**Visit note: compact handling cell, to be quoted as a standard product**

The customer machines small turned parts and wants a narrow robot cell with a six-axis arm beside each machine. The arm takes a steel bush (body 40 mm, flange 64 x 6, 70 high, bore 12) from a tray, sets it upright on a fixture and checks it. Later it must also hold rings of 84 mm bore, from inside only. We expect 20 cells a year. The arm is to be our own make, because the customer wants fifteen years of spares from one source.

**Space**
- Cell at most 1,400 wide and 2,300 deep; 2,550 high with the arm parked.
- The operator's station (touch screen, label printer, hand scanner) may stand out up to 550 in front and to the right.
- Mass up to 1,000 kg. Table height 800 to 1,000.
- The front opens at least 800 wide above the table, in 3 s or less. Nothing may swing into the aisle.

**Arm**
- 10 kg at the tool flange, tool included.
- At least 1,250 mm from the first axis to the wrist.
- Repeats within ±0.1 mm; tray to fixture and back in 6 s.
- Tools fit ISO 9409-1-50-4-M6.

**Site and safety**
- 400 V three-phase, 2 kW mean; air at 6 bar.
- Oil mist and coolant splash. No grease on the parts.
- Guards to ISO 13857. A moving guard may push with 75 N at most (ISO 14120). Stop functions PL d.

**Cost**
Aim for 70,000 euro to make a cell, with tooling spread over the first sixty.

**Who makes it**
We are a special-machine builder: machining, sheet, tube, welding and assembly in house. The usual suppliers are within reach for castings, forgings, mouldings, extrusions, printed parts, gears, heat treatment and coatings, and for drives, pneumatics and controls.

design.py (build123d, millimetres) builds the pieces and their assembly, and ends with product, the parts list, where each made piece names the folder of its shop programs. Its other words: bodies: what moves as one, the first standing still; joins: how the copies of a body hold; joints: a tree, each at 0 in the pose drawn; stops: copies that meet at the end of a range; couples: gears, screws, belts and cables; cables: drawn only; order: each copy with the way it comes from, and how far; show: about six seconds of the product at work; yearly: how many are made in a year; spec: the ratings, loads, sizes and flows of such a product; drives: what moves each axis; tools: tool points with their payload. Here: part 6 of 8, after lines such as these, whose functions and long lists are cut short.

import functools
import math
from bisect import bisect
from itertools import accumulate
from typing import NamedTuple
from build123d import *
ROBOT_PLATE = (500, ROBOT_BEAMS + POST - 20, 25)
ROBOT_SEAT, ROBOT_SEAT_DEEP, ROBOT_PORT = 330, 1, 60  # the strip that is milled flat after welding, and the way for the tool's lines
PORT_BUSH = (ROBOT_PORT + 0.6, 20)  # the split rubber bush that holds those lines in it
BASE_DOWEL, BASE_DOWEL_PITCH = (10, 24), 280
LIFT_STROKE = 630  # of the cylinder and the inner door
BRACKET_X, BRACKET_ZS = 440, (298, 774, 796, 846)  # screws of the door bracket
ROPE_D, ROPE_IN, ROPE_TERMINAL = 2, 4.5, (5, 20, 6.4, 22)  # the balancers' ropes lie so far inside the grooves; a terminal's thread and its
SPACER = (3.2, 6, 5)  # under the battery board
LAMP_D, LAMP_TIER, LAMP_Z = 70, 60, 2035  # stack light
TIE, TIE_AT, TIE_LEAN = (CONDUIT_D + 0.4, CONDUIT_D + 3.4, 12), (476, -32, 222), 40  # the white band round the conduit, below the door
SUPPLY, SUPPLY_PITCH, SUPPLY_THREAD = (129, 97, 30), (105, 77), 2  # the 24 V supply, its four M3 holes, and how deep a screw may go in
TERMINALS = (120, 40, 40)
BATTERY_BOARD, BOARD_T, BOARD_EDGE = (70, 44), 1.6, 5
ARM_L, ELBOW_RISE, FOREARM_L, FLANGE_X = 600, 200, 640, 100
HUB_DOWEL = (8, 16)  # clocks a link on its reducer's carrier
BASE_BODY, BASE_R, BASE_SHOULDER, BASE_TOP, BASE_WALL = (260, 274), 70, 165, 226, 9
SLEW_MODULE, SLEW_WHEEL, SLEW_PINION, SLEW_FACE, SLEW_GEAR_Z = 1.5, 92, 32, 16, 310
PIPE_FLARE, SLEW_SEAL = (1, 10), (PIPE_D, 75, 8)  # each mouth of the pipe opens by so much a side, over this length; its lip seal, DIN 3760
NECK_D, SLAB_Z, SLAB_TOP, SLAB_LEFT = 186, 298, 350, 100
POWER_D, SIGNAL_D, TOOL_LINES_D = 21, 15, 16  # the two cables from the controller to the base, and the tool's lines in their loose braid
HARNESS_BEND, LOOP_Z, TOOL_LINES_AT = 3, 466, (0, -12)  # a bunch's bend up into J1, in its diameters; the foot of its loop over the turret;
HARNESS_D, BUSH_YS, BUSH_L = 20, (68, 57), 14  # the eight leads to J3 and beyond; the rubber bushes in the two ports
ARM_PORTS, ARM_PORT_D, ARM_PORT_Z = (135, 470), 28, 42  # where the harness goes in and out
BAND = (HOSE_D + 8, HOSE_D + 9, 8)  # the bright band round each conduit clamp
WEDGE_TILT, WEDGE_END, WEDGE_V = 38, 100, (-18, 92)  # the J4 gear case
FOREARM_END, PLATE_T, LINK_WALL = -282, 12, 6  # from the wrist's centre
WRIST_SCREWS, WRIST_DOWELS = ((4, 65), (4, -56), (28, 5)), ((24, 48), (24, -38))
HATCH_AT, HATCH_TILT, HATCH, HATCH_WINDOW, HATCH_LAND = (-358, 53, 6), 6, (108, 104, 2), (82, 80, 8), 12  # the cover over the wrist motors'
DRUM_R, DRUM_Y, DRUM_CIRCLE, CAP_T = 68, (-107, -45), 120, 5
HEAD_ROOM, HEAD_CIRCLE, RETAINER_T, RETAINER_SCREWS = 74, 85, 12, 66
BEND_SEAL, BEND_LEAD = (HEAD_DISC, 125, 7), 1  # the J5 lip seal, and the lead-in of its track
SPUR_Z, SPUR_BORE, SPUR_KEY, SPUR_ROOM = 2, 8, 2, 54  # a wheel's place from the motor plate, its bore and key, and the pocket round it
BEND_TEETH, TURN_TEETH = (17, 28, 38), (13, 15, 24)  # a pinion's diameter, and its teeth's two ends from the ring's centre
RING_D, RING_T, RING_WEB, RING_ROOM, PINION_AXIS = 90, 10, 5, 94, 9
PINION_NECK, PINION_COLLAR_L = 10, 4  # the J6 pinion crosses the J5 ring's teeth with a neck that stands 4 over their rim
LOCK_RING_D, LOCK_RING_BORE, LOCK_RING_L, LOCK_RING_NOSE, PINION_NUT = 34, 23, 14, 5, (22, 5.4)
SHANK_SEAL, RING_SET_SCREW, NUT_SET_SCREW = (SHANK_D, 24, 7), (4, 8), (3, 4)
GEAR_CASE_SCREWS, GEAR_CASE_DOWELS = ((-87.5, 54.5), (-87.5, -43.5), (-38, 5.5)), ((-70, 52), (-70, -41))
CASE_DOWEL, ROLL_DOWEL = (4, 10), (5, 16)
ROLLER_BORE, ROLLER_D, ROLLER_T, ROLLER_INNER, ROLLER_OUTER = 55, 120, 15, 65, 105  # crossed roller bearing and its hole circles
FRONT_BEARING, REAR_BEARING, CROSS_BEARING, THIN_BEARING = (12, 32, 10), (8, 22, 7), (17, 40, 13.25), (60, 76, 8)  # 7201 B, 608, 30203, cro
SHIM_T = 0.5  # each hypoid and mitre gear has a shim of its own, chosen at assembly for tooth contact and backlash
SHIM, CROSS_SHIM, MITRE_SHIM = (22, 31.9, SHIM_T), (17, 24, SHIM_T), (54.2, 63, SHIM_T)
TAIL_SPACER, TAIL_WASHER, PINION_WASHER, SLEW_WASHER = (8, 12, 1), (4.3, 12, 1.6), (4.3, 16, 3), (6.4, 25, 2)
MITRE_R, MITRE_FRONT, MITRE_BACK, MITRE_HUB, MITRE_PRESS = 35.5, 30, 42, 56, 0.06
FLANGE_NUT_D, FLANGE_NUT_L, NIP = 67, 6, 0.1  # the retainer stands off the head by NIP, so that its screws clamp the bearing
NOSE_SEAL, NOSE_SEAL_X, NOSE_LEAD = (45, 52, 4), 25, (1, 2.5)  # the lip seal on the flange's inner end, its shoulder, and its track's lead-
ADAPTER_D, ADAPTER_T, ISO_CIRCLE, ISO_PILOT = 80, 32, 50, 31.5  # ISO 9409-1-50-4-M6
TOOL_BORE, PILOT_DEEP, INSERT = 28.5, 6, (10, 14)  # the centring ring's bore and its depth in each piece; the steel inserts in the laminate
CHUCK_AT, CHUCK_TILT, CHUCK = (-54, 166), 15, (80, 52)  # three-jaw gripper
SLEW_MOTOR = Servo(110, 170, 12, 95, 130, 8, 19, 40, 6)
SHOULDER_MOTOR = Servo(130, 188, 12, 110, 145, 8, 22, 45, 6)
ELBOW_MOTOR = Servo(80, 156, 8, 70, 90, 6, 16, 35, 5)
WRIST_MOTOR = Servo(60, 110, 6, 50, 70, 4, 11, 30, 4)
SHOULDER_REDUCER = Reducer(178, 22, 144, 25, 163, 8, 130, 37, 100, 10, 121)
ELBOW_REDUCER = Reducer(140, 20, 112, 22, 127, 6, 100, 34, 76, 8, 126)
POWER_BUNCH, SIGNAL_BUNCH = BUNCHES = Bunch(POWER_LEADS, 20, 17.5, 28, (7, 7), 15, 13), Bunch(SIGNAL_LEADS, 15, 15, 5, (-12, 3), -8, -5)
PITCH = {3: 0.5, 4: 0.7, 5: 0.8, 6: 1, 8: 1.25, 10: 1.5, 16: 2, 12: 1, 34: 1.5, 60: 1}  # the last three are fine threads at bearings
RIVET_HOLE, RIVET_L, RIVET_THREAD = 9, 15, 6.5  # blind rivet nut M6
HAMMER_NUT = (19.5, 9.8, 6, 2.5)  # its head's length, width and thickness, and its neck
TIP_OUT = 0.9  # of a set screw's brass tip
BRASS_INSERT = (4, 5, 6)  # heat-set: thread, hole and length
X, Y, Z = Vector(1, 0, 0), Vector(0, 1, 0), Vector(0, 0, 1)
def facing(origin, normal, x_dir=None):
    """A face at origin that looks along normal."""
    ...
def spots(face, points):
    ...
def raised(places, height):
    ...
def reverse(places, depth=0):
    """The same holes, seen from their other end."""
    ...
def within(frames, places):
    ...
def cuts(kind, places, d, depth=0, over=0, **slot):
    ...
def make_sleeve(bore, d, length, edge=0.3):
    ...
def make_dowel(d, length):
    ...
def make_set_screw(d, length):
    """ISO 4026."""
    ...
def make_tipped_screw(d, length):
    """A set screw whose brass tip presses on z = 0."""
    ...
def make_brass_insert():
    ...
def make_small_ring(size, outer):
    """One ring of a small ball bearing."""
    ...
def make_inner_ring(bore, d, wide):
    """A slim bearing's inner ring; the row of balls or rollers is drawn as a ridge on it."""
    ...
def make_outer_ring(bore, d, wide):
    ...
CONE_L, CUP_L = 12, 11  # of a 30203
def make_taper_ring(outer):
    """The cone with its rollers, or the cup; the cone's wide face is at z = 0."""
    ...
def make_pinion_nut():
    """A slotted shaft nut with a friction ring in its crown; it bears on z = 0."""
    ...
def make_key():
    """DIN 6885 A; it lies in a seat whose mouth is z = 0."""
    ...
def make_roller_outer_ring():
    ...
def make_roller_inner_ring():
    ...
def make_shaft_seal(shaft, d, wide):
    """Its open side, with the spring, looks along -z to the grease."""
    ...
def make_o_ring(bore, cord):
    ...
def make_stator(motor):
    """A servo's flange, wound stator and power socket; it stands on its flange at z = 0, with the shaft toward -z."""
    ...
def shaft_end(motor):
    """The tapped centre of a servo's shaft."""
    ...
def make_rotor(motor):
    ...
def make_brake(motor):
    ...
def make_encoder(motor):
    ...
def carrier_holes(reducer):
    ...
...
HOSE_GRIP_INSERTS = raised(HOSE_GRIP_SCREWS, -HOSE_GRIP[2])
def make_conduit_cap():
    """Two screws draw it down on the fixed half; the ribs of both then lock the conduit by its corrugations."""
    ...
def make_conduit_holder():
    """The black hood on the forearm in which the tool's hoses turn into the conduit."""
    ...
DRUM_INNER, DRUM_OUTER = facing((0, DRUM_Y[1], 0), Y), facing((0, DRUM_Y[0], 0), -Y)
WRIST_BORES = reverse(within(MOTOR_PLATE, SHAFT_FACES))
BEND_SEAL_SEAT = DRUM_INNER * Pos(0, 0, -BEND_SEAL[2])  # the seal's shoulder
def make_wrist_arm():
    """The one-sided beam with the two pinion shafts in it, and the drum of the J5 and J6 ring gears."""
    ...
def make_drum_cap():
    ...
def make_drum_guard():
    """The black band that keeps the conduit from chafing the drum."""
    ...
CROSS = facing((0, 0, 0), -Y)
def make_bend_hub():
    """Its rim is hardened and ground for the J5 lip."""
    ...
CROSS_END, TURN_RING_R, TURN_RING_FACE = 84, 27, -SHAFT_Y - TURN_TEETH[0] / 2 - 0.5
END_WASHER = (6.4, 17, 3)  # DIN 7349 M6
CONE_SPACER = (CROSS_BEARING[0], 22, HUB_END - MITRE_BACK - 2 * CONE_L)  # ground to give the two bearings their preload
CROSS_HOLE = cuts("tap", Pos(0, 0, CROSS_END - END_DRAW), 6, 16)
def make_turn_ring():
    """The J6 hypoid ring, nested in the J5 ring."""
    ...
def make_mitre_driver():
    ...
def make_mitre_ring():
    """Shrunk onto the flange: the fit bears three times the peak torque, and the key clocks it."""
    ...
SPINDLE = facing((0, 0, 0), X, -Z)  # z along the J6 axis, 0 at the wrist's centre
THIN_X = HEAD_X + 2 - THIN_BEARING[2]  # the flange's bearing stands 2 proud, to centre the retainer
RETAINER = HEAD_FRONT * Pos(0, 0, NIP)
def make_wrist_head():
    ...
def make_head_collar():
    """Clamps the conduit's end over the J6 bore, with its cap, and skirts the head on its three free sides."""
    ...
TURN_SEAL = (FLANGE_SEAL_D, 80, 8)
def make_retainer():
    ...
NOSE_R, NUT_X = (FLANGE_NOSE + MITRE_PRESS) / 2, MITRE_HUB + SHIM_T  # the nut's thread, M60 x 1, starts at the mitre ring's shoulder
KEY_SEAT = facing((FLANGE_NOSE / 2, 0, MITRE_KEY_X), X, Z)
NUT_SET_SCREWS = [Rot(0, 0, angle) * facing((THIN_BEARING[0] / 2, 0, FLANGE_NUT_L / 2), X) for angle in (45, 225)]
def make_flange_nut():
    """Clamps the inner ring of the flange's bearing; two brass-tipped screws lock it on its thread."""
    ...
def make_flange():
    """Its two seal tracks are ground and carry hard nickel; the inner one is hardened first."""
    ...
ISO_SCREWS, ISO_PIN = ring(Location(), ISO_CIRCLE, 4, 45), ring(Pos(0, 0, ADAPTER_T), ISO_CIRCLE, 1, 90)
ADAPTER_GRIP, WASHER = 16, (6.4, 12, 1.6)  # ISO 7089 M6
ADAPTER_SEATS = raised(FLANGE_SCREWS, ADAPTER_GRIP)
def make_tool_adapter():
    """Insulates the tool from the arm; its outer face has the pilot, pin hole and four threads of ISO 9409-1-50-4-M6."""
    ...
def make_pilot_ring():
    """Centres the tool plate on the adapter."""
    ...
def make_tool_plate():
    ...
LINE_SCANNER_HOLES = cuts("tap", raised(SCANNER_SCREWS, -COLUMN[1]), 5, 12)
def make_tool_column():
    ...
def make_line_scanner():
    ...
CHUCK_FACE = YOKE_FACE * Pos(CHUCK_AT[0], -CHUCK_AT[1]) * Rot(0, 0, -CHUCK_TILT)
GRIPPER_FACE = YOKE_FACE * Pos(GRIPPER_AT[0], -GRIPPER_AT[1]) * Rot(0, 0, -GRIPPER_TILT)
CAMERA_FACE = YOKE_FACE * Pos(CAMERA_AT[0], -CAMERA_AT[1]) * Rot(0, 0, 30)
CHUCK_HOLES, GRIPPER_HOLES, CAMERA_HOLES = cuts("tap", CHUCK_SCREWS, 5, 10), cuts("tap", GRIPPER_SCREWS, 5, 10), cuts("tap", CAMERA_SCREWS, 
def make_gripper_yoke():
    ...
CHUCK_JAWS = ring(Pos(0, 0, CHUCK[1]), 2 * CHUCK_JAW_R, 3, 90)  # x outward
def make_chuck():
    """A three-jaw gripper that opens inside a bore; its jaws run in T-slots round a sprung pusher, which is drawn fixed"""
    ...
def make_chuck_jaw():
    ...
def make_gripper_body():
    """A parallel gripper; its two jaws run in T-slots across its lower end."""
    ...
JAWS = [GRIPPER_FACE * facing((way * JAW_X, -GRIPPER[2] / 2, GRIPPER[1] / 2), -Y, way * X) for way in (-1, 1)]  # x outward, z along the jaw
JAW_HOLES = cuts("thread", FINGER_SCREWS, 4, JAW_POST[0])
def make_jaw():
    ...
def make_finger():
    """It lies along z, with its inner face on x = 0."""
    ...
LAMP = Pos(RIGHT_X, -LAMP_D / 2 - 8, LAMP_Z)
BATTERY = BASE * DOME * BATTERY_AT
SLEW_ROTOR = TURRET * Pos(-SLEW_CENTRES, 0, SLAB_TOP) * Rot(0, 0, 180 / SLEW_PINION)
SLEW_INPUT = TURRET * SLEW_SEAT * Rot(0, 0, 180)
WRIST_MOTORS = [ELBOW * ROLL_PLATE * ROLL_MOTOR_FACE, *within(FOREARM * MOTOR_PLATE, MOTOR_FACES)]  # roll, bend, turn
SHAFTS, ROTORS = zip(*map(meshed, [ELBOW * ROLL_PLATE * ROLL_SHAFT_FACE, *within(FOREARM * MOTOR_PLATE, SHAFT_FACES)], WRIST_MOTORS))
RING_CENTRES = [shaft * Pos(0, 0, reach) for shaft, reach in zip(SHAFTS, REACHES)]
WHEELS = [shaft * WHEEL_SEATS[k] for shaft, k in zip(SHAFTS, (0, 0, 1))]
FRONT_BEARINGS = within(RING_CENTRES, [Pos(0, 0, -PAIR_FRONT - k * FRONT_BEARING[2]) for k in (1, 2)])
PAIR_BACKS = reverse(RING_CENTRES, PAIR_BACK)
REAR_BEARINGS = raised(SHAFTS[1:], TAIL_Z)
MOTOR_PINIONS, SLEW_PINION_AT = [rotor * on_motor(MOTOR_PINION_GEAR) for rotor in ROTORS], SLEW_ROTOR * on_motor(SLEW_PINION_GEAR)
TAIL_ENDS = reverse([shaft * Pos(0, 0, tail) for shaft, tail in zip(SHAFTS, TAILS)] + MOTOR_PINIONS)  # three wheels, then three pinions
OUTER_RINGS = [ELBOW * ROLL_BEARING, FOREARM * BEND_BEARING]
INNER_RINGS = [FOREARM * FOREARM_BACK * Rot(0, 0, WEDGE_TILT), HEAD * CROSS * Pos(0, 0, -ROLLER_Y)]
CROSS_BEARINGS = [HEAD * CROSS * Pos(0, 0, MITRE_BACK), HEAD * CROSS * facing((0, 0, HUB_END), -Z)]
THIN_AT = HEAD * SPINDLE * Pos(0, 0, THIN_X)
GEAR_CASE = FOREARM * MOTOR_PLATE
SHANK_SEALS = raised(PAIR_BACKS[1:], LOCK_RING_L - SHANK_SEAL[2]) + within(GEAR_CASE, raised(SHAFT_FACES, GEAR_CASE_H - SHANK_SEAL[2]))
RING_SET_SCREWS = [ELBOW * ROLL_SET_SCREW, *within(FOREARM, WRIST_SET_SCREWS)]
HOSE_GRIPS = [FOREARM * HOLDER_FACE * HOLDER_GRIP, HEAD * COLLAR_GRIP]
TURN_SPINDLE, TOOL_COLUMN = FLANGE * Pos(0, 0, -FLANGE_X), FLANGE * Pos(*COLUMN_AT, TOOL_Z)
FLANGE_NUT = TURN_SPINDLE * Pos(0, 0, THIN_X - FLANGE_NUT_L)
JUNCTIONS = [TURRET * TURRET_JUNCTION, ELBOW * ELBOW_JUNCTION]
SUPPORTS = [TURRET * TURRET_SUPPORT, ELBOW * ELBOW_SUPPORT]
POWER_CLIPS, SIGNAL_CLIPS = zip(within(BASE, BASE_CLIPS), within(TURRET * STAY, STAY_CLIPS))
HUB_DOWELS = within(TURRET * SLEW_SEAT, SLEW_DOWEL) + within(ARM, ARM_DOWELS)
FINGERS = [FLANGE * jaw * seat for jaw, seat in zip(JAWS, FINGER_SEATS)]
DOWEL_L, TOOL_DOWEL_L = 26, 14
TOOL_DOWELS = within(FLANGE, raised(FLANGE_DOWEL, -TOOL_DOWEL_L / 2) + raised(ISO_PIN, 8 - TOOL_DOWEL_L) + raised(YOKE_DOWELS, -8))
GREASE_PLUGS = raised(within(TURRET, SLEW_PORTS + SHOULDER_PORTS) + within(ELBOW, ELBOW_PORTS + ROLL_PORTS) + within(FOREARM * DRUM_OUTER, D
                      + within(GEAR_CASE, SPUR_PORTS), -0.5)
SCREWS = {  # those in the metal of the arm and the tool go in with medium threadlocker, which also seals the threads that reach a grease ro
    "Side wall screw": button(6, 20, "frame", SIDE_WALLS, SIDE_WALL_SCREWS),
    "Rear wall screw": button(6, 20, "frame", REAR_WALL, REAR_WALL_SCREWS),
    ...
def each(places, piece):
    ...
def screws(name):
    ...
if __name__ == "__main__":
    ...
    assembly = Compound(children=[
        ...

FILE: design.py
        FACE * MONITOR * facing((-20, -34, 104), -Y) * make_screen(184, 120),  # Monitor screen-1
        FACE * SCANNER_DOCK * make_scanner_dock(),  # Scanner dock-1
        FACE * SCANNER_DOCK * make_hand_scanner(),  # Hand scanner-1
        FACE * PRINTER * make_printer(),  # Printer-1
        FACE * GRIP * make_enabling_grip(),  # Enabling grip-1
        FACE * CARD_READER * make_block((64, 30, 22), 4, PAIR_HOLES),  # Card reader-1
        FACE * SUPPLY_AT * make_block(SUPPLY, 2, SUPPLY_HOLES),  # Power supply-1
        FACE * TERMINALS_AT * make_block(TERMINALS, 2, PAIR_HOLES),  # Terminal strip-1
        LAMP * make_lamp_foot(),  # Stack light foot-1
        LAMP * make_lamp_tier(LAMP_TIER),  # Green lamp-1
        LAMP * Pos(0, 0, LAMP_TIER) * make_lamp_tier(LAMP_TIER),  # Amber lamp-1
        LAMP * Pos(0, 0, 2 * LAMP_TIER) * make_lamp_tier(LAMP_TIER),  # Red lamp-1
        LAMP * Pos(0, 0, 3 * LAMP_TIER) * make_lamp_tier(15),  # Stack light cap-1
        *each(within(RIGHT_POST, CLIP_SCREWS), make_conduit_clip()),  # Conduit clip
        CONDUIT_TIE * make_sleeve(*TIE),  # Conduit tie-1

        BASE * make_base(),  # Base-1
        BASE * Pos(*TOOL_LINES_AT, ROBOT_SEAT_DEEP - ROBOT_PLATE[2]) * make_sleeve(TOOL_LINES_D, *PORT_BUSH, 1),  # Port bush-1
        BASE * POWER_PLUG * make_base_connector(),  # Base connector-1
        BASE * SIGNAL_PLUG * make_base_connector(),  # Signal connector-1

        BASE * DOME * make_dome_plate(),  # Dome plate-1
        BASE * DOME * make_dome(),  # Dome-1
        BASE * DOME * CELL_BOX * make_cell_box(),  # Cell box-1
        *each(board_screws(BATTERY_BOARD, BATTERY), make_sleeve(*SPACER)),  # Spacer
        BATTERY * Pos(0, 0, SPACER[2]) * make_board(BATTERY_BOARD),  # Battery board-1
        BASE * SLEW_SEAT * make_slew_case(),  # Slew reducer case-1
        BASE * SLEW_SEAT * PIPE_FACE * make_slew_pipe(),  # Slew pipe-1
        TURRET * SLEW_SEAT * make_slew_carrier(),  # Slew reducer carrier-1
        SLEW_INPUT * make_slew_input(),  # Slew reducer input-1
        SLEW_INPUT * Pos(0, 0, SLEW_GEAR_Z - BASE_TOP) * make_slew_wheel(),  # Slew wheel-1
        SLEW_PINION_AT * make_slew_pinion(),  # Slew pinion-1
        SLEW_PINION_AT * Rot(180, 0, 0) * make_sleeve(*SLEW_WASHER, 0),  # Slew washer-1
        *each(raised(HUB_DOWELS, -HUB_DOWEL[1] / 2), make_dowel(*HUB_DOWEL)),  # Hub dowel
        TURRET * make_turret(),  # Turret-1
        TURRET * Pos(0, 0, SLAB_TOP - SLEW_SEAL[2]) * make_shaft_seal(*SLEW_SEAL),  # Slew seal-1
        TURRET * SLEW_MOTOR_FACE * make_stator(SLEW_MOTOR),  # Slew stator-1
        TURRET * SLEW_MOTOR_FACE * make_brake(SLEW_MOTOR),  # Slew brake-1
        TURRET * SLEW_MOTOR_FACE * make_encoder(SLEW_MOTOR),  # Slew encoder-1
        SLEW_ROTOR * make_rotor(SLEW_MOTOR),  # Slew rotor-1
        TURRET * SHOULDER_MOTOR_FACE * make_stator(SHOULDER_MOTOR),  # Shoulder stator-1
        TURRET * SHOULDER_MOTOR_FACE * make_brake(SHOULDER_MOTOR),  # Shoulder brake-1
        TURRET * SHOULDER_MOTOR_FACE * make_encoder(SHOULDER_MOTOR),  # Shoulder encoder-1
        TURRET * SHOULDER_MOTOR_FACE * make_rotor(SHOULDER_MOTOR),  # Shoulder rotor-1
        TURRET * SHOULDER_MOTOR_FACE * make_reducer_input(SHOULDER_MOTOR),  # Shoulder reducer input-1
        TURRET * SHOULDER_SEAT * make_reducer_case(SHOULDER_REDUCER),  # Shoulder reducer case-1
        ARM * Pos(0, 0, 2 - SHOULDER_REDUCER.high) * make_reducer_carrier(SHOULDER_REDUCER, SHOULDER_MOTOR),  # Shoulder reducer carrier-1
        TURRET * make_shoulder_cover(),  # Shoulder cover-1
        TURRET * EYE_FACE * make_eye_bolt(),  # Eye bolt-1
        *each(JUNCTIONS, make_junction()),  # Junction
        *each(SUPPORTS, make_conduit_support()),  # Conduit support
        TURRET * STAY * make_harness_stay(),  # Harness stay-1
        *each(POWER_CLIPS, make_p_clip(POWER_BUNCH)),  # Power clip
        *each(SIGNAL_CLIPS, make_p_clip(SIGNAL_BUNCH)),  # Signal clip
        ARM * make_lower_arm(),  # Lower arm-1
        *each(GREASE_PLUGS, make_set_screw(6, 6)),  # Grease plug
        *each(within(ARM, BUSHES), make_sleeve(HARNESS_D + 1, ARM_PORT_D + 0.6, BUSH_L, 1)),  # Harness bush
        ARM * make_arm_lid(),  # Arm lid-1
        *each(within(ARM, CLAMPS), make_conduit_clamp()),  # Conduit clamp
        *each(within(ARM, within(CLAMPS, [CLAMP_EYE * Rot(0, 90, 0) * Pos(0, 0, -BAND[2] / 2)])), make_sleeve(*BAND, 0)),  # Conduit band
        ARM * Pos(ARM_L, 0, 2 - ELBOW_REDUCER.high) * make_reducer_carrier(ELBOW_REDUCER, ELBOW_MOTOR),  # Elbow reducer carrier-1
        ELBOW * ELBOW_SEAT * make_reducer_case(ELBOW_REDUCER),  # Elbow reducer case-1
        ELBOW * ELBOW_MOTOR_FACE * make_reducer_input(ELBOW_MOTOR),  # Elbow reducer input-1
        ELBOW * ELBOW_MOTOR_FACE * make_stator(ELBOW_MOTOR),  # Elbow stator-1
        ELBOW * ELBOW_MOTOR_FACE * make_brake(ELBOW_MOTOR),  # Elbow brake-1
        ELBOW * ELBOW_MOTOR_FACE * make_encoder(ELBOW_MOTOR),  # Elbow encoder-1
        ELBOW * ELBOW_MOTOR_FACE * make_rotor(ELBOW_MOTOR),  # Elbow rotor-1
        ELBOW * make_elbow_housing(),  # Elbow housing-1
        ELBOW * ELBOW_MOTOR_FACE * make_elbow_cover(),  # Elbow cover-1
        ELBOW * ROLL_PLATE * make_roll_plate(),  # Roll plate-1
        *each(within(ELBOW * ROLL_PLATE, raised(ROLL_DOWELS, -ROLL_DOWEL[1] / 2)), make_dowel(*ROLL_DOWEL)),  # Roll dowel
        ELBOW * BARREL_FRONT * make_roll_ring(),  # Roll ring-1
        ELBOW * BARREL_FRONT * Pos(0, 0, 5) * make_shaft_seal(*ROLL_SEAL),  # Roll seal-1
        FOREARM * TRACK_SEAT * make_seal_track(),  # Seal track-1
        FOREARM * FOREARM_BACK * make_roll_pipe(),  # Roll pipe-1
        ELBOW * BARREL_BACK * make_roll_cover(),  # Roll cover-1
        ELBOW * BARREL_BACK * Pos(0, 0, CAP_T - PIPE_SEAL[2]) * make_shaft_seal(*PIPE_SEAL),  # Pipe seal-1
        ELBOW * BARREL_BACK * Pos(0, 0, -0.75) * make_o_ring(RING_ROOM, 2),  # Roll cover O-ring-1
        *each(WRIST_MOTORS, make_stator(WRIST_MOTOR)),  # Wrist stator
        *each(WRIST_MOTORS, make_brake(WRIST_MOTOR)),  # Wrist brake
        *each(WRIST_MOTORS, make_encoder(WRIST_MOTOR)),  # Wrist encoder
        *each(ROTORS, make_rotor(WRIST_MOTOR)),  # Wrist rotor
        *each(MOTOR_PINIONS, make_motor_pinion()),  # Motor pinion
        *each(WHEELS, make_spur_wheel()),  # Spur wheel
        *each(TAIL_ENDS[:3], make_sleeve(*TAIL_WASHER, 0)),  # Tail washer
        *each(TAIL_ENDS[3:], make_sleeve(*PINION_WASHER, 0)),  # Pinion washer
        SHAFTS[0] * make_hypoid_pinion(WEDGE_END, SPUR_Z, BEND_TEETH),  # Roll pinion-1
        SHAFTS[1] * make_hypoid_pinion(BEND_REACH, TAIL_Z, BEND_TEETH),  # Bend pinion-1
        SHAFTS[2] * make_hypoid_pinion(BEND_REACH, TAIL_Z, TURN_TEETH, PINION_NECK),  # Turn pinion-1
        *each(FRONT_BEARINGS, make_small_ring(FRONT_BEARING, False)),  # Front bearing inner
        *each(FRONT_BEARINGS, make_small_ring(FRONT_BEARING, True)),  # Front bearing outer
        *each(PAIR_BACKS, make_pinion_nut()),  # Pinion nut
        *each(PAIR_BACKS, make_lock_ring()),  # Lock ring
        *each(RING_SET_SCREWS, make_tipped_screw(*RING_SET_SCREW)),  # Ring set screw
        *each(SHANK_SEALS, make_shaft_seal(*SHANK_SEAL)),  # Shank seal
        *each(raised(RING_CENTRES, -PAIR_FRONT), make_sleeve(*SHIM, 0)),  # Shim
        *each(raised(REAR_BEARINGS, REAR_BEARING[2]), make_sleeve(*TAIL_SPACER, 0)),  # Tail spacer
        *each(REAR_BEARINGS, make_inner_ring(*REAR_BEARING)),  # Rear bearing inner
        *each(REAR_BEARINGS, make_outer_ring(*REAR_BEARING)),  # Rear bearing outer
        *each(raised(INNER_RINGS, ROLLER_T), make_ring_shim()),  # Ring shim
        *each(raised(INNER_RINGS, ROLLER_T + SHIM_T), make_hypoid_ring()),  # Hypoid ring
        *each(OUTER_RINGS, make_roller_outer_ring()),  # Roller bearing outer
        *each(INNER_RINGS, make_roller_inner_ring()),  # Roller bearing inner
        FOREARM * make_forearm(),  # Forearm-1
        FOREARM * HOLDER_FACE * make_conduit_holder(),  # Conduit holder-1
        *each(HOSE_GRIPS, make_conduit_cap()),  # Conduit cap
        *each(within(HOSE_GRIPS, HOSE_GRIP_INSERTS), make_brass_insert()),  # Cap insert
        FOREARM * HATCH_FACE * Pos(0, 0, HATCH[2]) * make_forearm_hatch(),  # Forearm hatch-1
        FOREARM * MOTOR_PLATE * make_motor_plate(),  # Motor plate-1
        GEAR_CASE * make_gear_case(),  # Gear case-1
        *each(raised(spots(GEAR_CASE, GEAR_CASE_DOWELS), -CASE_DOWEL[1] / 2), make_dowel(*CASE_DOWEL)),  # Gear case dowel
        *each(raised(spots(FOREARM * MOTOR_PLATE, WRIST_DOWELS), -(PLATE_T + DOWEL_L) / 2), make_dowel(5, DOWEL_L)),  # Wrist dowel
        FOREARM * make_wrist_arm(),  # Wrist arm-1
        FOREARM * BEND_SEAL_SEAT * make_shaft_seal(*BEND_SEAL),  # Bend seal-1
        FOREARM * DRUM_OUTER * make_drum_cap(),  # Drum cap-1
        FOREARM * DRUM_OUTER * Pos(0, 0, -0.75) * make_o_ring(RING_ROOM, 2),  # Drum O-ring-1
        FOREARM * make_drum_guard(),  # Drum guard-1
        HEAD * make_wrist_head(),  # Wrist head-1
        HEAD * CROSS * make_bend_hub(),  # Bend hub-1
        *each(CROSS_BEARINGS, make_taper_ring(False)),  # Cross bearing inner
        *each(CROSS_BEARINGS, make_taper_ring(True)),  # Cross bearing outer
        CROSS_BEARINGS[0] * Pos(0, 0, CONE_L) * make_sleeve(*CONE_SPACER),  # Cone spacer-1
        *each(reverse(CROSS_BEARINGS), make_sleeve(*CROSS_SHIM, 0)),  # Cross shim
        HEAD * CROSS * Pos(0, 0, CROSS_END) * make_sleeve(*END_WASHER, 0),  # End washer-1
        HEAD * CROSS * make_turn_ring(),  # Turn ring-1
        HEAD * CROSS * make_mitre_driver(),  # Mitre driver-1
        TURN_SPINDLE * make_mitre_ring(),  # Mitre ring-1
        TURN_SPINDLE * KEY_SEAT * make_key(),  # Mitre key-1
        TURN_SPINDLE * Pos(0, 0, MITRE_HUB) * make_sleeve(*MITRE_SHIM, 0),  # Mitre shim-1
        FLANGE_NUT * make_flange_nut(),  # Flange nut-1
        *each(within(FLANGE_NUT, NUT_SET_SCREWS), make_tipped_screw(*NUT_SET_SCREW)),  # Nut set screw
        HEAD * SPINDLE * facing((0, 0, NOSE_SEAL_X + NOSE_SEAL[2]), -Z) * make_shaft_seal(*NOSE_SEAL),  # Nose seal-1
        THIN_AT * make_inner_ring(*THIN_BEARING),  # Flange bearing inner-1
        THIN_AT * make_outer_ring(*THIN_BEARING),  # Flange bearing outer-1
        HEAD * RETAINER * make_retainer(),  # Retainer-1
        HEAD * RETAINER * Pos(0, 0, RETAINER_T - TURN_SEAL[2]) * make_shaft_seal(*TURN_SEAL),  # Turn seal-1
        HEAD * make_head_collar(),  # Head collar-1
        TURN_SPINDLE * make_flange(),  # Flange-1

        *each(TOOL_DOWELS, make_dowel(6, TOOL_DOWEL_L)),  # Tool dowel
        FLANGE * make_tool_adapter(),  # Tool adapter-1
        *each(within(FLANGE, raised(ISO_SCREWS, ADAPTER_T - INSERT[1])), make_sleeve(6, *INSERT)),  # Adapter insert
        FLANGE * Pos(0, 0, ADAPTER_T) * make_pilot_ring(),  # Pilot ring-1
        *each(within(FLANGE, ADAPTER_SEATS), make_sleeve(*WASHER, 0)),  # Adapter washer
        FLANGE * make_tool_plate(),  # Tool plate-1
        TOOL_COLUMN * make_tool_column(),  # Tool column-1
        TOOL_COLUMN * make_line_scanner(),  # Line scanner-1
        FLANGE * make_gripper_yoke(),  # Gripper yoke-1
        FLANGE * CHUCK_FACE * make_chuck(),  # Chuck-1
        FLANGE * CHUCK_FACE * Pos(0, 0, CHUCK[1] - 10) * make_dowel(22, 20),  # Chuck pusher-1
        *each(within(FLANGE * CHUCK_FACE, CHUCK_JAWS), make_chuck_jaw()),  # Chuck jaw
        FLANGE * GRIPPER_FACE * make_gripper_body(),  # Gripper-1
        *each(within(FLANGE, JAWS), make_jaw()),  # Jaw
        *each(FINGERS, make_finger()),  # Finger
        FLANGE * CAMERA_FACE * make_block((28, 28, 40), 4, CAMERA_HOLES),  # Camera-1

        *screws("Side wall screw"),  # Side wall screw
        *screws("Rear wall screw"),  # Rear wall screw
        *screws("Duct screw"),  # Duct screw
        *screws("Shelf screw"),  # Shelf screw
        *screws("Controller screw"),  # Controller screw
        *screws("Air unit screw"),  # Air unit screw
        *screws("Rear deck screw"),  # Rear deck screw
        *screws("Bench screw"),  # Bench screw
        *screws("Deck screw"),  # Deck screw
        *screws("Apron screw"),  # Apron screw
        *screws("Pillar screw"),  # Pillar screw
        *screws("Fixture screw"),  # Fixture screw
        *screws("Clamp unit screw"),  # Clamp unit screw
        *screws("Tray screw"),  # Tray screw
        *screws("Rail screw"),  # Rail screw
        *screws("Pulley head screw"),  # Pulley head screw
        *screws("Sheave screw"),  # Sheave screw
        *screws("Balancer screw"),  # Balancer screw
        *screws("Lift screw"),  # Lift screw
        *screws("Rail cap screw"),  # Rail cap screw
        *screws("Guard scanner screw"),  # Guard scanner screw
        *screws("Door switch screw"),  # Door switch screw
        *screws("Actuator screw"),  # Actuator screw
        *screws("Door screw"),  # Door screw
        *screws("Pane screw"),  # Pane screw
        *screws("Bracket screw"),  # Bracket screw
        *screws("Inner door screw"),  # Inner door screw
        *screws("Pulley screw"),  # Pulley screw
        *screws("Carriage screw"),  # Carriage screw
        *screws("Hanger screw"),  # Hanger screw
        *screws("Case screw"),  # Case screw
        *screws("Unit screw"),  # Unit screw
        *screws("Handle screw"),  # Handle screw
        *screws("Supply screw"),  # Supply screw
        *screws("Panel screw"),  # Panel screw
        *screws("Flap screw"),  # Flap screw
        *screws("Front screw"),  # Front screw
        *screws("Lamp screw"),  # Lamp screw
        *screws("Clip screw"),  # Clip screw
        *screws("Base screw"),  # Base screw
        *screws("Connector screw"),  # Connector screw
        *screws("Dome plate screw"),  # Dome plate screw
        *screws("Cell box screw"),  # Cell box screw
        *screws("Battery board screw"),  # Battery board screw
        *screws("Dome screw"),  # Dome screw
        *screws("Base clip screw"),  # Base clip screw
        *screws("Stay screw"),  # Stay screw
        *screws("Stay clip screw"),  # Stay clip screw
        *screws("Slew pipe screw"),  # Slew pipe screw
        *screws("Slew case screw"),  # Slew case screw
        *screws("Turret screw"),  # Turret screw
        *screws("Slew motor screw"),  # Slew motor screw
        *screws("Shoulder motor screw"),  # Shoulder motor screw
        *screws("Shoulder case screw"),  # Shoulder case screw
        *screws("Shoulder cover screw"),  # Shoulder cover screw
        *screws("Cover post screw"),  # Cover post screw
        *screws("Turret junction screw"),  # Turret junction screw
        *screws("Shoulder hub screw"),  # Shoulder hub screw
        *screws("Elbow hub screw"),  # Elbow hub screw
        *screws("Lid screw"),  # Lid screw
        *screws("Conduit clamp screw"),  # Conduit clamp screw
        *screws("Elbow case screw"),  # Elbow case screw
        *screws("Elbow motor screw"),  # Elbow motor screw
        *screws("Elbow cover screw"),  # Elbow cover screw
        *screws("Elbow junction screw"),  # Elbow junction screw
        *screws("Roll bearing screw"),  # Roll bearing screw
        *screws("Roll ring screw"),  # Roll ring screw
        *screws("Roll plate screw"),  # Roll plate screw
        *screws("Roll motor screw"),  # Roll motor screw
        *screws("Roll cover screw"),  # Roll cover screw
        *screws("Wheel screw"),  # Wheel screw
        *screws("Pinion screw"),  # Pinion screw
        *screws("Slew pinion screw"),  # Slew pinion screw
        *screws("Shoulder input screw"),  # Shoulder input screw
        *screws("Elbow input screw"),  # Elbow input screw
        *screws("Turret support screw"),  # Turret support screw
        *screws("Elbow support screw"),  # Elbow support screw
        *screws("Roll gear screw"),  # Roll gear screw
        *screws("Wrist motor screw"),  # Wrist motor screw
        *screws("Wrist arm screw"),  # Wrist arm screw
        *screws("Forearm screw"),  # Forearm screw
        *screws("Holder screw"),  # Holder screw
        *screws("Holder cap screw"),  # Holder cap screw
        *screws("Hatch screw"),  # Hatch screw
        *screws("Gear case screw"),  # Gear case screw
        *screws("Bend bearing screw"),  # Bend bearing screw
        *screws("Drum cap screw"),  # Drum cap screw
        *screws("Guard screw"),  # Guard screw
        *screws("Bend gear screw"),  # Bend gear screw
        *screws("Bend hub screw"),  # Bend hub screw
        *screws("Cross shaft screw"),  # Cross shaft screw
        *screws("Retainer screw"),  # Retainer screw
        *screws("Collar screw"),  # Collar screw
        *screws("Collar cap screw"),  # Collar cap screw
        *screws("Adapter screw"),  # Adapter screw
        *screws("Tool plate screw"),  # Tool plate screw
        *screws("Column screw"),  # Column screw
        *screws("Scanner screw"),  # Scanner screw
        *screws("Yoke screw"),  # Yoke screw
        *screws("Gripper screw"),  # Gripper screw
        *screws("Camera screw"),  # Camera screw
        *screws("Right finger screw"),  # Right finger screw
        *screws("Left finger screw"),  # Left finger screw
    ])


# ============================================================================ the product: pieces

WHITE, PALE, GREY, YELLOW, CHARCOAL = "#eceaee paint", "#e4e2e6 paint", "#d6d4cf paint", "#f2cf1d paint", "#2b2a30 paint"
BLACK, DARK, BRIGHT, STEEL = "#18181a plastic", "#34353a plastic", "aluminium", "steel"
BLACK_ANODISED, RUBBER = "#1c1c1f paint", "black rubber"


def made(material, finish, *names):
    return {name: {"folder": name.lower().replace(" ", "_"), "material": material, "finish": finish} for name in names}


def standard(what, *names):
    return {name: {"bought": what} for name in names}


def tapped(holes):
    return [{"male": False, "d": cut.d, "pitch": PITCH[cut.d], "from": xyz(cut.place.position), "to": xyz((cut.place * Pos(0, 0, -cut.depth)).position)} for cut in holes]


def stud(d, z0, z1):
    return [{"male": True, "d": d, "pitch": PITCH[d], "from": [0, 0, z0], "to": [0, 0, z1]}]


def unit(what, *parts):
    """The parts of one bought unit: (name, material, finish, grams) and, if it has any, its threads."""
    return {name: {"bought": what, "material": material, "finish": finish, "grams": grams, **({"threads": threads[0]} if threads else {})}
            for name, material, finish, grams, *threads in parts}


def threaded(name, material, finish, threads):
    return {name: {**made(material, finish, name)[name], "threads": threads}}


def pinion_threads(reach, tail):
    return tapped(tail_hole(tail)) + stud(FRONT_BEARING[0], reach - PAIR_BACK - PINION_THREAD, reach - PAIR_BACK + 1.5)


def bore_thread(d, length):
    return tapped(cuts("thread", Pos(0, 0, length), d, length))


def servo(name, motor, rating, grams, cap_finish):
    return unit(f"AC servo motor 200 V {rating} with shaft seal, 90 V holding brake and absolute encoder", (f"{name} stator", "steel", BLACK_ANODISED, round(0.56 * grams)),
                (f"{name} rotor", "steel", STEEL, round(0.2 * grams), tapped(shaft_end(motor))), (f"{name} brake", "steel", BLACK_ANODISED, round(0.2 * grams)),
                (f"{name} encoder", "PA6-GF30", cap_finish, round(0.04 * grams)))


def panel_device(what, name, front, collar_finish, front_finish):
    return unit(what, (f"{name} collar", "PA6", collar_finish, 15), (f"{name} {front}", "PC", front_finish, 10), (f"{name} contacts", "PA6", BLACK, 40))


def xyz(vector):
    return [round(value, 4) for value in vector]


PIECES = {
    **made("mild steel S235", WHITE, "Left post", "Right post", "Middle post", "Rear post", "Side beam", "Top rail", "Front beam", "Upright", "Cross beam", "Bearer",
           "Foot tube", "Robot plate"),
    **threaded("Foot plate", "mild steel S235", WHITE, tapped(FOOT_PLATE_CUTS)),
    **made("mild steel S235", PALE, "Deck", "Tray stand", "Console hanger", "Rail cap"),
    **made("mild steel S235", CHARCOAL, "Dome plate", "Harness stay"),
    **made("steel DC01", WHITE, "Trough"),
    **made("steel DC01", PALE, "Side wall", "Rear wall", "Rear duct", "Shelf", "Rear deck", "Bench", "Apron"),
    **made("steel DC01", GREY, "Console case", "Console front"),
    **made("mild steel S235", GREY, "Front boss"),
    **made("aluminium 5052-H32", WHITE, "Door", "Door strip", "Door bracket", "Pane strip"),
    **made("aluminium 5052-H32", BLACK_ANODISED, "Gripper yoke"),
    **made("stainless steel 304", "stainless steel", "Tray", "Ring shim"),
    **made("PC", "#1f2024 plastic", "Pane"),
    **made("acetal (POM)", "#f0f0ee plastic", "Slider"),
    **made("aluminium 6063-T6", BRIGHT, "Door rail"),
    **made("aluminium 6061-T6", BRIGHT, "Fixture plate", "Bridge", "Tray bar", "Tool plate", "Tool column", "Finger", "Slew pipe", "Roll pipe", "Pilot ring", "Drum cap"),
    **made("aluminium 6061-T6", WHITE, "Console handle"),
    **made("aluminium 6061-T6", YELLOW, "Motor plate"),
    **made("aluminium 6061-T6", BLACK_ANODISED, "Roll plate", "Roll ring", "Roll cover", "Retainer"),
    **made("stainless steel 303", "stainless steel", "Pillar", "Nest pin"),

    **made("cast iron", CHARCOAL, "Base"),
    **made("cast iron", YELLOW, "Turret"),
    **made("aluminium A356", YELLOW, "Lower arm", "Forearm", "Wrist head"),  # the foundry delivers all five castings heat-treated to T6
    **threaded("Elbow housing", "aluminium A356", YELLOW, tapped(lock_threads([ROLL_PLATE], WEDGE_END))),
    **threaded("Wrist arm", "aluminium A356", YELLOW, tapped(lock_threads(WRIST_BORES, BEND_REACH))),
    **made("case-hardening steel 16MnCr5", STEEL, "Slew wheel", "Slew pinion", "Motor pinion", "Spur wheel", "Seal track"),
    **threaded("Lock ring", "free-cutting steel 11SMnPb30", "blackened steel", stud(LOCK_RING_D, LOCK_RING_NOSE, LOCK_RING_L)),
    **threaded("Flange nut", "alloy steel 42CrMo4", "blackened steel", bore_thread(THIN_BEARING[0], FLANGE_NUT_L)),
    **threaded("Flange", "alloy steel 42CrMo4", "nickel", stud(THIN_BEARING[0], NUT_X, THIN_X + 1.5)),
    **made("alloy steel 42CrMo4", "blackened steel", "Bend hub"),
    **made("phenolic laminate", "#5a3528 plastic", "Tool adapter"),
    **made("PA12", YELLOW, "Shoulder cover", "Elbow cover"),
    **made("PA12", CHARCOAL, "Dome"),
    **made("PA12", "#18181a paint", "Arm lid", "Conduit clamp", "Conduit holder", "Drum guard", "Head collar"),
    **made("FR4", "green", "Battery board"),
    **made("aluminium 5052-H32", WHITE, "Inner door"),
    **made("aluminium 5052-H32", YELLOW, "Forearm hatch"),
    **made("aluminium 6061-T6", BRIGHT, "Gear case"),
    **made("PA12", "#18181a paint", "Conduit cap"),

    **{name: {"bought": f"{row.standard} M{row.d}x{row.length}"} for name, row in SCREWS.items()},
    **standard("ISO4032 M16", "Foot nut"), **standard("ISO4032 M5", "Duct nut"), **standard("ISO4032 M4", "Flap nut"),
    **standard("ISO10511 M4", "Pane nut"), **standard("ISO7040 M5", "Bracket nut", "Earth nut"), **standard("CLINCH M6", "Clinch nut"),
    **unit("blind rivet nut M6, knurled, reduced head, sheet 2-4.5, steel", ("Rivet nut", "steel", "zinc steel", 3.5, tapped(cuts("thread", Pos(0, 0, RIVET_THREAD - RIVET_L), 6, RIVET_THREAD)))),
    **unit("weld stud M5 x 12, ISO 13918 PT, steel 4.8, copper plated", ("Earth stud", "mild steel S235", "copper", 1.6, stud(5, 2, 12))),
    **unit("ring lug for an M5 stud and 2.5 mm2", ("Earth terminal", "copper", "tin", 0.9)),
    **standard(f"ISO2338 5x{DOWEL_L}", "Wrist dowel"), **standard(f"ISO2338 6x{TOOL_DOWEL_L}", "Tool dowel"),
    **standard("ISO2338 {}x{}".format(*BASE_DOWEL), "Base dowel"), **standard("ISO2338 {}x{}".format(*HUB_DOWEL), "Hub dowel"),
    **standard(f"ISO2338 6x{FIXTURE_DOWEL_L}", "Fixture dowel"), **standard("ISO2338 {}x{}".format(*ROLL_DOWEL), "Roll dowel"), **standard("ISO2338 {}x{}".format(*CASE_DOWEL), "Gear case dowel"),
    **standard("ISO4026 M6x6", "Grease plug"), **standard("ISO7089 M6", "Adapter washer"),
    **standard(f"ORING {RING_ROOM}x2", "Drum O-ring", "Roll cover O-ring"), **standard("INSERT M{0}x{2}".format(*BRASS_INSERT), "Cap insert"),
    **unit("angular contact ball bearing 7201 B, 40 degrees, 12 x 32 x 10, matched for light preload", ("Front bearing inner", "steel", STEEL, 12), ("Front bearing outer", "steel", STEEL, 24)),
    **unit("ball bearing 608-2Z, 8 x 22 x 7", ("Rear bearing inner", "steel", STEEL, 5), ("Rear bearing outer", "steel", STEEL, 7)),
    **unit("precision taper roller bearing 30203 P5", ("Cross bearing inner", "steel", STEEL, 50), ("Cross bearing outer", "steel", STEEL, 28)),
    **unit("slim crossed roller bearing 60 x 76 x 8, preloaded, 8.7 kN static", ("Flange bearing inner", "steel", STEEL, 48), ("Flange bearing outer", "steel", STEEL, 42)),
    **unit("self-locking shaft nut M12 x 1, 22 x 5.4, with steel friction ring", ("Pinion nut", "steel", STEEL, 8, bore_thread(FRONT_BEARING[0], PINION_NUT[1]))),
    **unit("set screw with brass tip M4 x 8", ("Ring set screw", "steel", "blackened steel", 0.5, stud(RING_SET_SCREW[0], TIP_OUT, RING_SET_SCREW[1]))),
    **unit("set screw with brass tip M3 x 4", ("Nut set screw", "steel", "blackened steel", 0.15, stud(NUT_SET_SCREW[0], TIP_OUT, NUT_SET_SCREW[1]))),
    **unit("parallel key DIN 6885 A 5 x 5 x 14", ("Mitre key", "steel", STEEL, 2.5)),
    **unit("threaded steel insert M6 in M10, 14 long", ("Adapter insert", "steel", "zinc steel", 5, bore_thread(6, INSERT[1]) + stud(INSERT[0], 0, INSERT[1]))),
    **unit("crossed roller bearing 55 x 120 x 15 with through holes in both rings", ("Roller bearing inner", "steel", STEEL, 400), ("Roller bearing outer", "steel", STEEL, 560)),
    **unit("shaft seal 60 x 75 x 8", ("Slew seal", "rubber NBR", RUBBER, 25)), **unit("shaft seal 100 x 120 x 12", ("Roll seal", "rubber NBR", RUBBER, 60)),
    **unit("shaft seal 100 x 125 x 7", ("Bend seal", "rubber NBR", RUBBER, 35)), **unit("shaft seal 65 x 80 x 8", ("Turn seal", "rubber NBR", RUBBER, 20)),
    **unit("shaft seal 45 x 62 x 8", ("Pipe seal", "rubber NBR", RUBBER, 18)), **unit("shaft seal 45 x 52 x 4", ("Nose seal", "rubber NBR", RUBBER, 4)),
    **unit("shaft seal 10 x 24 x 7", ("Shank seal", "rubber NBR", RUBBER, 4)), **unit("hardened washer 4.3 x 16 x 3", ("Pinion washer", "steel", "blackened steel", 4.4)),
    **unit("thick washer DIN 7349 M6, 17 x 3", ("End washer", "steel", "zinc steel", 4.6)), **unit("spacer sleeve 3.2 x 6 x 5", ("Spacer", "PA6", BLACK, 0.2)),
    **unit("thick washer DIN 7349 M4, 12 x 1.6", ("Tail washer", "steel", "zinc steel", 1.2)), **unit("large washer 6.4 x 25 x 2", ("Slew washer", "steel", "zinc steel", 7)),
    **unit("shim ring 22 x 32 x 0.5, steel, DIN 988", ("Shim", "steel", STEEL, 1.6)), **unit("shim ring 17 x 24 x 0.5, steel, DIN 988", ("Cross shim", "steel", STEEL, 0.9)),
    **unit("shim ring 54 x 63 x 0.5, steel", ("Mitre shim", "steel", STEEL, 3)), **unit("shim ring 8 x 12 x 1, steel", ("Tail spacer", "steel", STEEL, 0.5)),
    **unit("ground spacer ring 17 x 22 x 6", ("Cone spacer", "steel", STEEL, 7)), **unit("spacer sleeve 4.3 x 6 x 3", ("Pane sleeve", "aluminium", BRIGHT, 0.1)),
    **unit("shim washer 6.4 x 18 x 2, from a set of 0.2 to 5", ("Rail shim", "steel", "zinc steel", 3.5)),
    **unit("eye bolt DIN580 M10, 230 kg", ("Eye bolt", "steel", "zinc steel", 93, stud(10, 0, -17))),
    **unit("ribbed tube plug 90 x 90", ("Post plug", "LDPE", BLACK, 45)), **unit("ribbed tube plug 45 x 45", ("Upright plug", "LDPE", BLACK, 12)),
    **unit("ribbed round tube plug 25", ("Handle plug", "LDPE", BLACK, 4)),
    **unit("rubber grommet 35 x 42", ("Conduit grommet", "rubber EPDM", RUBBER, 6)), **unit("rubber grommet 10 x 16", ("Grommet", "rubber EPDM", RUBBER, 2)),
    **unit("split rubber bush 20 x 28 x 14", ("Harness bush", "rubber EPDM", RUBBER, 8)), **unit("rubber edge trim for 3 mm sheet", ("Edge trim", "rubber EPDM", RUBBER, 12)),
    **unit("split rubber bush 15 x 60 x 20", ("Port bush", "rubber EPDM", RUBBER, 62)),
    **unit("levelling foot M16 x 100, 85 across", ("Foot stud", "steel", "zinc steel", 330, stud(16, 24, 120)), ("Foot pad", "PA6", "#3c5560 plastic", 45)),

    **servo("Slew", SLEW_MOTOR, "1.2 kW, 3.8 N m", 6500, "#b3201c plastic"), **servo("Shoulder", SHOULDER_MOTOR, "1.8 kW, 5.7 N m", 9500, "#b3201c plastic"),
    **servo("Elbow", ELBOW_MOTOR, "750 W, 2.4 N m", 3800, "#b3201c plastic"), **servo("Wrist", WRIST_MOTOR, "200 W, 0.64 N m", 1300, BLACK),
    **unit("hollow cycloidal reducer 32.5:1, 490 N m, bore 62", ("Slew reducer case", "steel", CHARCOAL, 4900, tapped(SLEW_CASE_HOLES)),
           ("Slew reducer carrier", "steel", STEEL, 6600, tapped(SLEW_CARRIER_HOLES)), ("Slew reducer input", "steel", STEEL, 1300)),
    **unit("cycloidal reducer 121:1, 600 N m", ("Shoulder reducer case", "steel", BLACK_ANODISED, 2700),
           ("Shoulder reducer carrier", "steel", STEEL, 5600, tapped(carrier_holes(SHOULDER_REDUCER))), ("Shoulder reducer input", "steel", STEEL, 320)),
    **unit("cycloidal reducer 126:1, 245 N m", ("Elbow reducer case", "steel", BLACK_ANODISED, 1400),
           ("Elbow reducer carrier", "steel", STEEL, 2700, tapped(carrier_holes(ELBOW_REDUCER))), ("Elbow reducer input", "steel", STEEL, 200)),
    # a gear maker cuts, case-hardens and laps these four pairs, each pinion on its shaft
    **unit("hypoid reducer set 35:1, lapped pair", ("Roll pinion", "steel", STEEL, 70, pinion_threads(WEDGE_END, SPUR_Z)),
           ("Bend pinion", "steel", STEEL, 180, pinion_threads(BEND_REACH, TAIL_Z)), ("Hypoid ring", "steel", STEEL, 210)),
    **unit("hypoid reducer set 24:1, lapped pair", ("Turn pinion", "steel", STEEL, 195, pinion_threads(BEND_REACH, TAIL_Z)), ("Turn ring", "steel", STEEL, 120)),
    **unit("spiral bevel gearbox set 1:1, lapped pair", ("Mitre driver", "steel", STEEL, 375, tapped(CROSS_HOLE)), ("Mitre ring", "steel", STEEL, 250)),
    **unit("harness plug block, keyed", ("Junction", "PA6-GF30", BLACK, 120)),
    **unit("rubber-lined clip DIN 3016, 20 x 12, M5 hole 17.5 from its axis", ("Power clip", "steel", "zinc steel", 9.8)),
    **unit("rubber-lined clip DIN 3016, 15 x 12, M5 hole 15 from its axis", ("Signal clip", "steel", "zinc steel", 8.2)),
    **unit("heavy connector 16 B with hood, modular, 400 V: 6 contacts of 40 A, 20 of 16 A and earth", ("Base connector", "aluminium", "#77797c paint", 560)),
    **unit("heavy connector 16 B with screened hood, coded: 72 contacts of 10 A", ("Signal connector", "aluminium", "#77797c paint", 520)),
    **unit("conduit support 35 with strain relief", ("Conduit support", "PA6-GF30", BLACK, 30)),
    **unit("stainless steel cable tie 8 x 200", ("Conduit band", "stainless steel 304", "stainless steel", 4)),
    **unit("battery box with four AA cells, 6 V", ("Cell box", "PP", BLACK, 120)),

    **unit("robot controller 3 x 400 V 2 kVA with CEE inlet, main switch, breaker, transformer, six servo amplifiers, two monitored contactors, "
           "two-channel safety inputs and outputs (category 3, PL d), safe zone monitor and fan",
           ("Controller", "steel", "#c9c8c4 paint", 55000)),
    **unit("valve block 24 V 4 W with two air supplies: two 5/3 valves open to exhaust, one with throttles and regulators of 1 and 1.8 bar, and two 5/2 impulse valves", ("Valve block", "aluminium", BRIGHT, 700)),
    **unit("safety exhaust valve 3/2, 24 V 3 W, two channels, monitored, with soft start", ("Dump valve", "aluminium", DARK, 900)),
    **unit("air filter and regulator 6 bar with coupling, lockable shut-off and exhaust valve, and pressure switch", ("Air regulator", "aluminium", DARK, 800)),
    **unit(f"rodless air cylinder 25 x {LIFT_STROKE} with floating carriage, end cushions and two reed switches",
           ("Lift barrel", "aluminium", BRIGHT, 1900), ("Lift carriage", "aluminium", BRIGHT, 350, tapped(CARRIAGE_HOLES))),
    **unit("rope balancer, adjustable from 40 to 60 N, 1.5 m of travel on 4 m of 2 mm steel rope, with fall catch, foot and guide roller",
           ("Balancer", "aluminium", DARK, 2200), ("Guide roller", "PA6", BLACK, 15)),
    **unit("rope pulley 40 with ball bearing, in a head for the end of a profile 45", ("Pulley head", "aluminium", DARK, 230, tapped(SHEAVE_THREAD)), ("Sheave", "steel", "zinc steel", 70),
           ("Sheave hub", "steel", STEEL, 12)),
    **unit("swaged terminal with M5 stud for 2 mm steel rope", ("Rope terminal", "stainless steel 316", "stainless steel", 8, stud(ROPE_TERMINAL[0], 0, -ROPE_TERMINAL[1]))),
    **unit("swaged eye for M5 and 2 mm steel rope", ("Rope eye", "stainless steel 316", "stainless steel", 5)),
    **unit("screw-on rope stop for 2 mm steel rope, 500 N", ("Rope stop", "steel", "zinc steel", 9)),
    **unit("rope pulley 40 with ball bearing, in a steel holder with rope guard", ("Pulley holder", "steel", "zinc steel", 65, tapped(PULLEY_HOLES)), ("Pulley", "PA6", BLACK, 18)),
    **unit("rubber buffer for profile groove 10", ("Door buffer", "rubber NBR", RUBBER, 10)),
    **unit("bored rubber buffer for profile groove 10", ("Top buffer", "rubber NBR", RUBBER, 6)),
    **unit("hammer nut for profile 45, slot 10, M5, steel", ("Hammer nut", "steel", "zinc steel", 8.6, tapped(cuts("thread", Pos(0, 0, HAMMER_NUT[3]), 5, sum(HAMMER_NUT[2:]))))),
    **unit("safety multibeam scanner 24 V, 1.6 m, two channels", ("Guard scanner", "PC-ABS", "#e9c21b plastic", 80)),
    **unit("coded safety switch with guard lock, solenoid 24 V 6 W, locked by its spring, 1,000 N, two channels, with hand release",
           ("Door switch", "zinc", "#b9b7bd paint", 380), ("Lock bolt", "steel", STEEL, 15)),
    **unit("coded actuator with a locking eye", ("Door actuator", "steel", "zinc steel", 55, tapped(ACTUATOR_HOLES))),  # a passive tag, with no lead
    **unit("toggle clamp with air cylinder 25 x 30", ("Fixture clamp", "aluminium", BRIGHT, 820), ("Clamp arm", "steel", "zinc steel", 80)),
    **unit("parts bin on feet", ("Bin", "PP", "#0b8a58 plastic", 1300), ("Bin feet", "PP", BLACK, 350)),
    **unit("conduit clip 35", ("Conduit clip", "steel", "zinc steel", 30)), **unit("cable tie 12 x 200", ("Conduit tie", "PA6", "white plastic", 3)),

    **unit("industrial PC with 17 inch touch screen, 24 V 45 W, with four USB ports of 5 V 0.9 A, HDMI and three Ethernet ports", ("Panel PC", "aluminium", "#d9dae0 paint", 5200, tapped(PANEL_HOLES)), ("Panel frame", "PC", "#1646a8 plastic", 60),
           ("Panel screen", "glass", "#3b4048 plastic", 400)),
    **panel_device("emergency stop 22 mm, two break contacts, 24 V 3 A", "Stop", "button", "#f0a81c plastic", "#ee3b3b plastic"),
    **panel_device("lit push button 22 mm with guard collar, 24 V", "Reset", "button", "#173f8a plastic", "#7a1a12 plastic"),
    **panel_device("push button 22 mm, green, 24 V", "Start", "button", DARK, "#1c9a32 plastic"),
    **panel_device("push button 22 mm, white, 24 V", "Light", "button", DARK, "#d9dbe6 plastic"),
    **panel_device("key selector switch 22 mm, 24 V", "Mode", "key", DARK, "chrome"),
    **unit("USB service socket 22 mm", ("Service socket", "PA6", BLACK, 15), ("Service socket back", "PA6", BLACK, 25)),
    **unit("self-adhesive foam gasket 8 x 6, closed cell", ("Console gasket", "foam", BLACK, 20)),
    **unit("pluggable two-tier terminal strip, 40 ways, 24 V 10 A", ("Terminal strip", "PA6", "#8c8f98 plastic", 240, tapped(PAIR_HOLES))),
    **unit("Ethernet programming socket with flap", ("Flap frame", "PA6", DARK, 130), ("Flap lid", "aluminium", "#e6e6e4 paint", 60)),
    **unit("9 inch monitor 24 V 8 W, HDMI", ("Monitor", "ABS", BLACK, 800, tapped(PAIR_HOLES)), ("Monitor screen", "glass", "#5d5d54 plastic", 80)),
    **unit("cordless barcode scanner with dock, USB, 5 V 4 W", ("Scanner dock", "ABS", "#5b5e66 plastic", 300, tapped(PAIR_HOLES)), ("Hand scanner", "ABS", "#8c8f98 plastic", 200)),
    **unit("label printer 24 V 20 W, USB", ("Printer", "ABS", BLACK, 900, tapped(PAIR_HOLES))),
    **unit("three-position enabling switch 24 V", ("Enabling grip", "PA6", "#dcdcea plastic", 220, tapped(PAIR_HOLES))),
    **unit("RFID card reader, USB, 5 V 0.5 W", ("Card reader", "PA6", "#55565a plastic", 50, tapped(PAIR_HOLES))),
    **unit("power supply in a metal case, 230 V to 24 V, 108 W, with fuse", ("Power supply", "aluminium", BRIGHT, 340, tapped(SUPPLY_HOLES))),
    **unit("touch pen", ("Touch pen", "TPE", "#f06a14 plastic", 12)),
    **unit("LED stack light 70 mm, 24 V 3 W", ("Stack light foot", "PA6", BLACK, 160), ("Green lamp", "PC", "#157a2c plastic", 70), ("Amber lamp", "PC", "#fb8a12 plastic", 70),
           ("Red lamp", "PC", "#d81824 plastic", 70), ("Stack light cap", "PA6", BLACK, 20)),

    **unit("pneumatic three-jaw gripper 80, air cylinder 50 x 6, with sprung pusher", ("Chuck", "aluminium", "#b9b7bd paint", 730, tapped(CHUCK_HOLES)), ("Chuck pusher", "TPU", "#f2b070 plastic", 10),
           ("Chuck jaw", "aluminium", "#b9b7bd paint", 20)),
    **unit("parallel gripper with air cylinder 25 x 8, 140 N, and two jaw sensors", ("Gripper", "aluminium", "#d8d6da paint", 430, tapped(GRIPPER_HOLES)), ("Jaw", "steel", STEEL, 35, tapped(JAW_HOLES))),
    **unit("laser line scanner 24 V 4 W", ("Line scanner", "aluminium", BLACK_ANODISED, 280, tapped(LINE_SCANNER_HOLES))),
    **unit("industrial camera 24 V 2 W", ("Camera", "aluminium", DARK, 60, tapped(CAMERA_HOLES))),
}

# ============================================================================ the product: bodies, joins and joints


def copies(*names):
    """ "Pillar" is Pillar-1, ("Pillar", 2) is Pillar-2, and ("Pillar", 1, 2) are both."""
    rows = [(name, 1) if isinstance(name, str) else name for name in names]
    return [f"{name}-{k}" for name, *numbers in rows for k in numbers]


def all_of(name, count):
    return (name, *range(1, count + 1))


def motor_case(name, number=1):
    return [(f"{name} {part}", number) for part in ("stator", "brake", "encoder")]


def pair(k):
    """The numbers of the two bearings behind a pinion's head."""
    return 2 * k - 1, 2 * k


def tail(k):
    return [("Tail spacer", k - 1), ("Rear bearing inner", k - 1)] if k > 1 else []


def shaft_seats(*numbers):
    return [part for k in numbers for part in (("Front bearing outer", *pair(k)), ("Lock ring", k), ("Ring set screw", k), ("Shim", k))]


WRIST_AXES = (("roll", "Roll pinion"), ("bend", "Bend pinion"), ("turn", "Turn pinion"))
DEVICES = [("Stop", "button"), ("Reset", "button"), ("Start", "button"), ("Light", "button"), ("Mode", "key")]
CHUCK_NAMES = [f"chuck jaw {k}" for k in (1, 2, 3)]
RAIL_NAMES = ("left", "right")
MEMBERS = {
    "frame": ["Right post"],
    "door": ["Door", "Door strip", "Pane", ("Pane strip", 1, 2), all_of("Pane sleeve", len(PANE_HOLES)), all_of("Pane nut", len(PANE_HOLES)), ("Slider", 1, 2), "Door bracket",
             all_of("Bracket nut", len(BRACKET_ZS)), "Door actuator", "Rope eye", ("Rope terminal", 1, 2)],
    "inner door": ["Inner door", ("Slider", 3, 4), "Lift carriage", "Pulley holder"],
    "pulley": ["Pulley"],
    **{f"{side} sheave": [("Sheave", k)] for k, side in enumerate(RAIL_NAMES, 1)},
    **{f"{side} guide": [("Guide roller", k)] for k, side in enumerate(RAIL_NAMES, 1)},
    "door lock": ["Lock bolt"],
    "clamp": ["Clamp arm"],
    "turret": ["Turret", "Slew reducer carrier", "Slew seal", *motor_case("Slew"), *motor_case("Shoulder"), "Shoulder reducer case", "Shoulder cover", "Eye bolt", "Junction",
               "Conduit support", "Hub dowel", ("Grease plug", 1, 2, 3, 4), "Harness stay", ("Power clip", 2), ("Signal clip", 2)],
    "slew input": ["Slew reducer input", "Slew wheel"],
    "slew rotor": ["Slew rotor", "Slew pinion", "Slew washer"],
    "shoulder rotor": ["Shoulder rotor", "Shoulder reducer input"],
    "lower arm": ["Lower arm", "Shoulder reducer carrier", "Elbow reducer carrier", "Arm lid", ("Conduit clamp", 1, 2), ("Conduit band", 1, 2), ("Harness bush", 1, 2), ("Hub dowel", 2, 3)],
    "elbow": ["Elbow housing", "Elbow reducer case", *motor_case("Elbow"), "Elbow cover", ("Junction", 2), "Roll plate", ("Roll dowel", 1, 2), *motor_case("Wrist"), *shaft_seats(1),
              "Roller bearing outer", "Roll ring", "Roll seal", "Roll cover", "Roll cover O-ring", "Pipe seal", ("Conduit support", 2), ("Grease plug", 5, 6, 7, 8)],
    "elbow rotor": ["Elbow rotor", "Elbow reducer input"],
    "forearm": ["Forearm", "Seal track", "Roll pipe", "Roller bearing inner", "Ring shim", "Hypoid ring", "Conduit holder", "Motor plate", ("Wrist dowel", 1, 2), *motor_case("Wrist", 2), *motor_case("Wrist", 3),
                *shaft_seats(2, 3), ("Rear bearing outer", 1, 2), "Wrist arm", ("Roller bearing outer", 2), "Bend seal", "Drum cap", "Drum O-ring", "Drum guard", ("Grease plug", 9, 10, 11, 12),
                "Gear case", ("Gear case dowel", 1, 2), all_of("Shank seal", 4), "Forearm hatch", "Conduit cap", ("Cap insert", 1, 2)],
    "head": ["Wrist head", "Bend hub", ("Roller bearing inner", 2), ("Ring shim", 2), ("Hypoid ring", 2), ("Cross bearing outer", 1, 2), "Flange bearing outer", "Retainer", "Turn seal",
             "Nose seal", "Head collar", ("Conduit cap", 2), ("Cap insert", 3, 4)],
    "cross shaft": ["Mitre driver", "End washer", "Turn ring", ("Cross shim", 1, 2), "Cone spacer", ("Cross bearing inner", 1, 2)],
    "flange": ["Flange", "Mitre ring", "Mitre key", "Mitre shim", "Flange nut", ("Nut set screw", 1, 2), "Flange bearing inner", all_of("Tool dowel", 4), "Tool adapter", all_of("Adapter washer", 4),
               all_of("Adapter insert", 4), "Pilot ring", "Tool plate", "Tool column", "Line scanner", "Gripper yoke", "Chuck", "Chuck pusher", "Gripper", "Camera"],
    **{name: [("Chuck jaw", k)] for k, name in enumerate(CHUCK_NAMES, 1)},
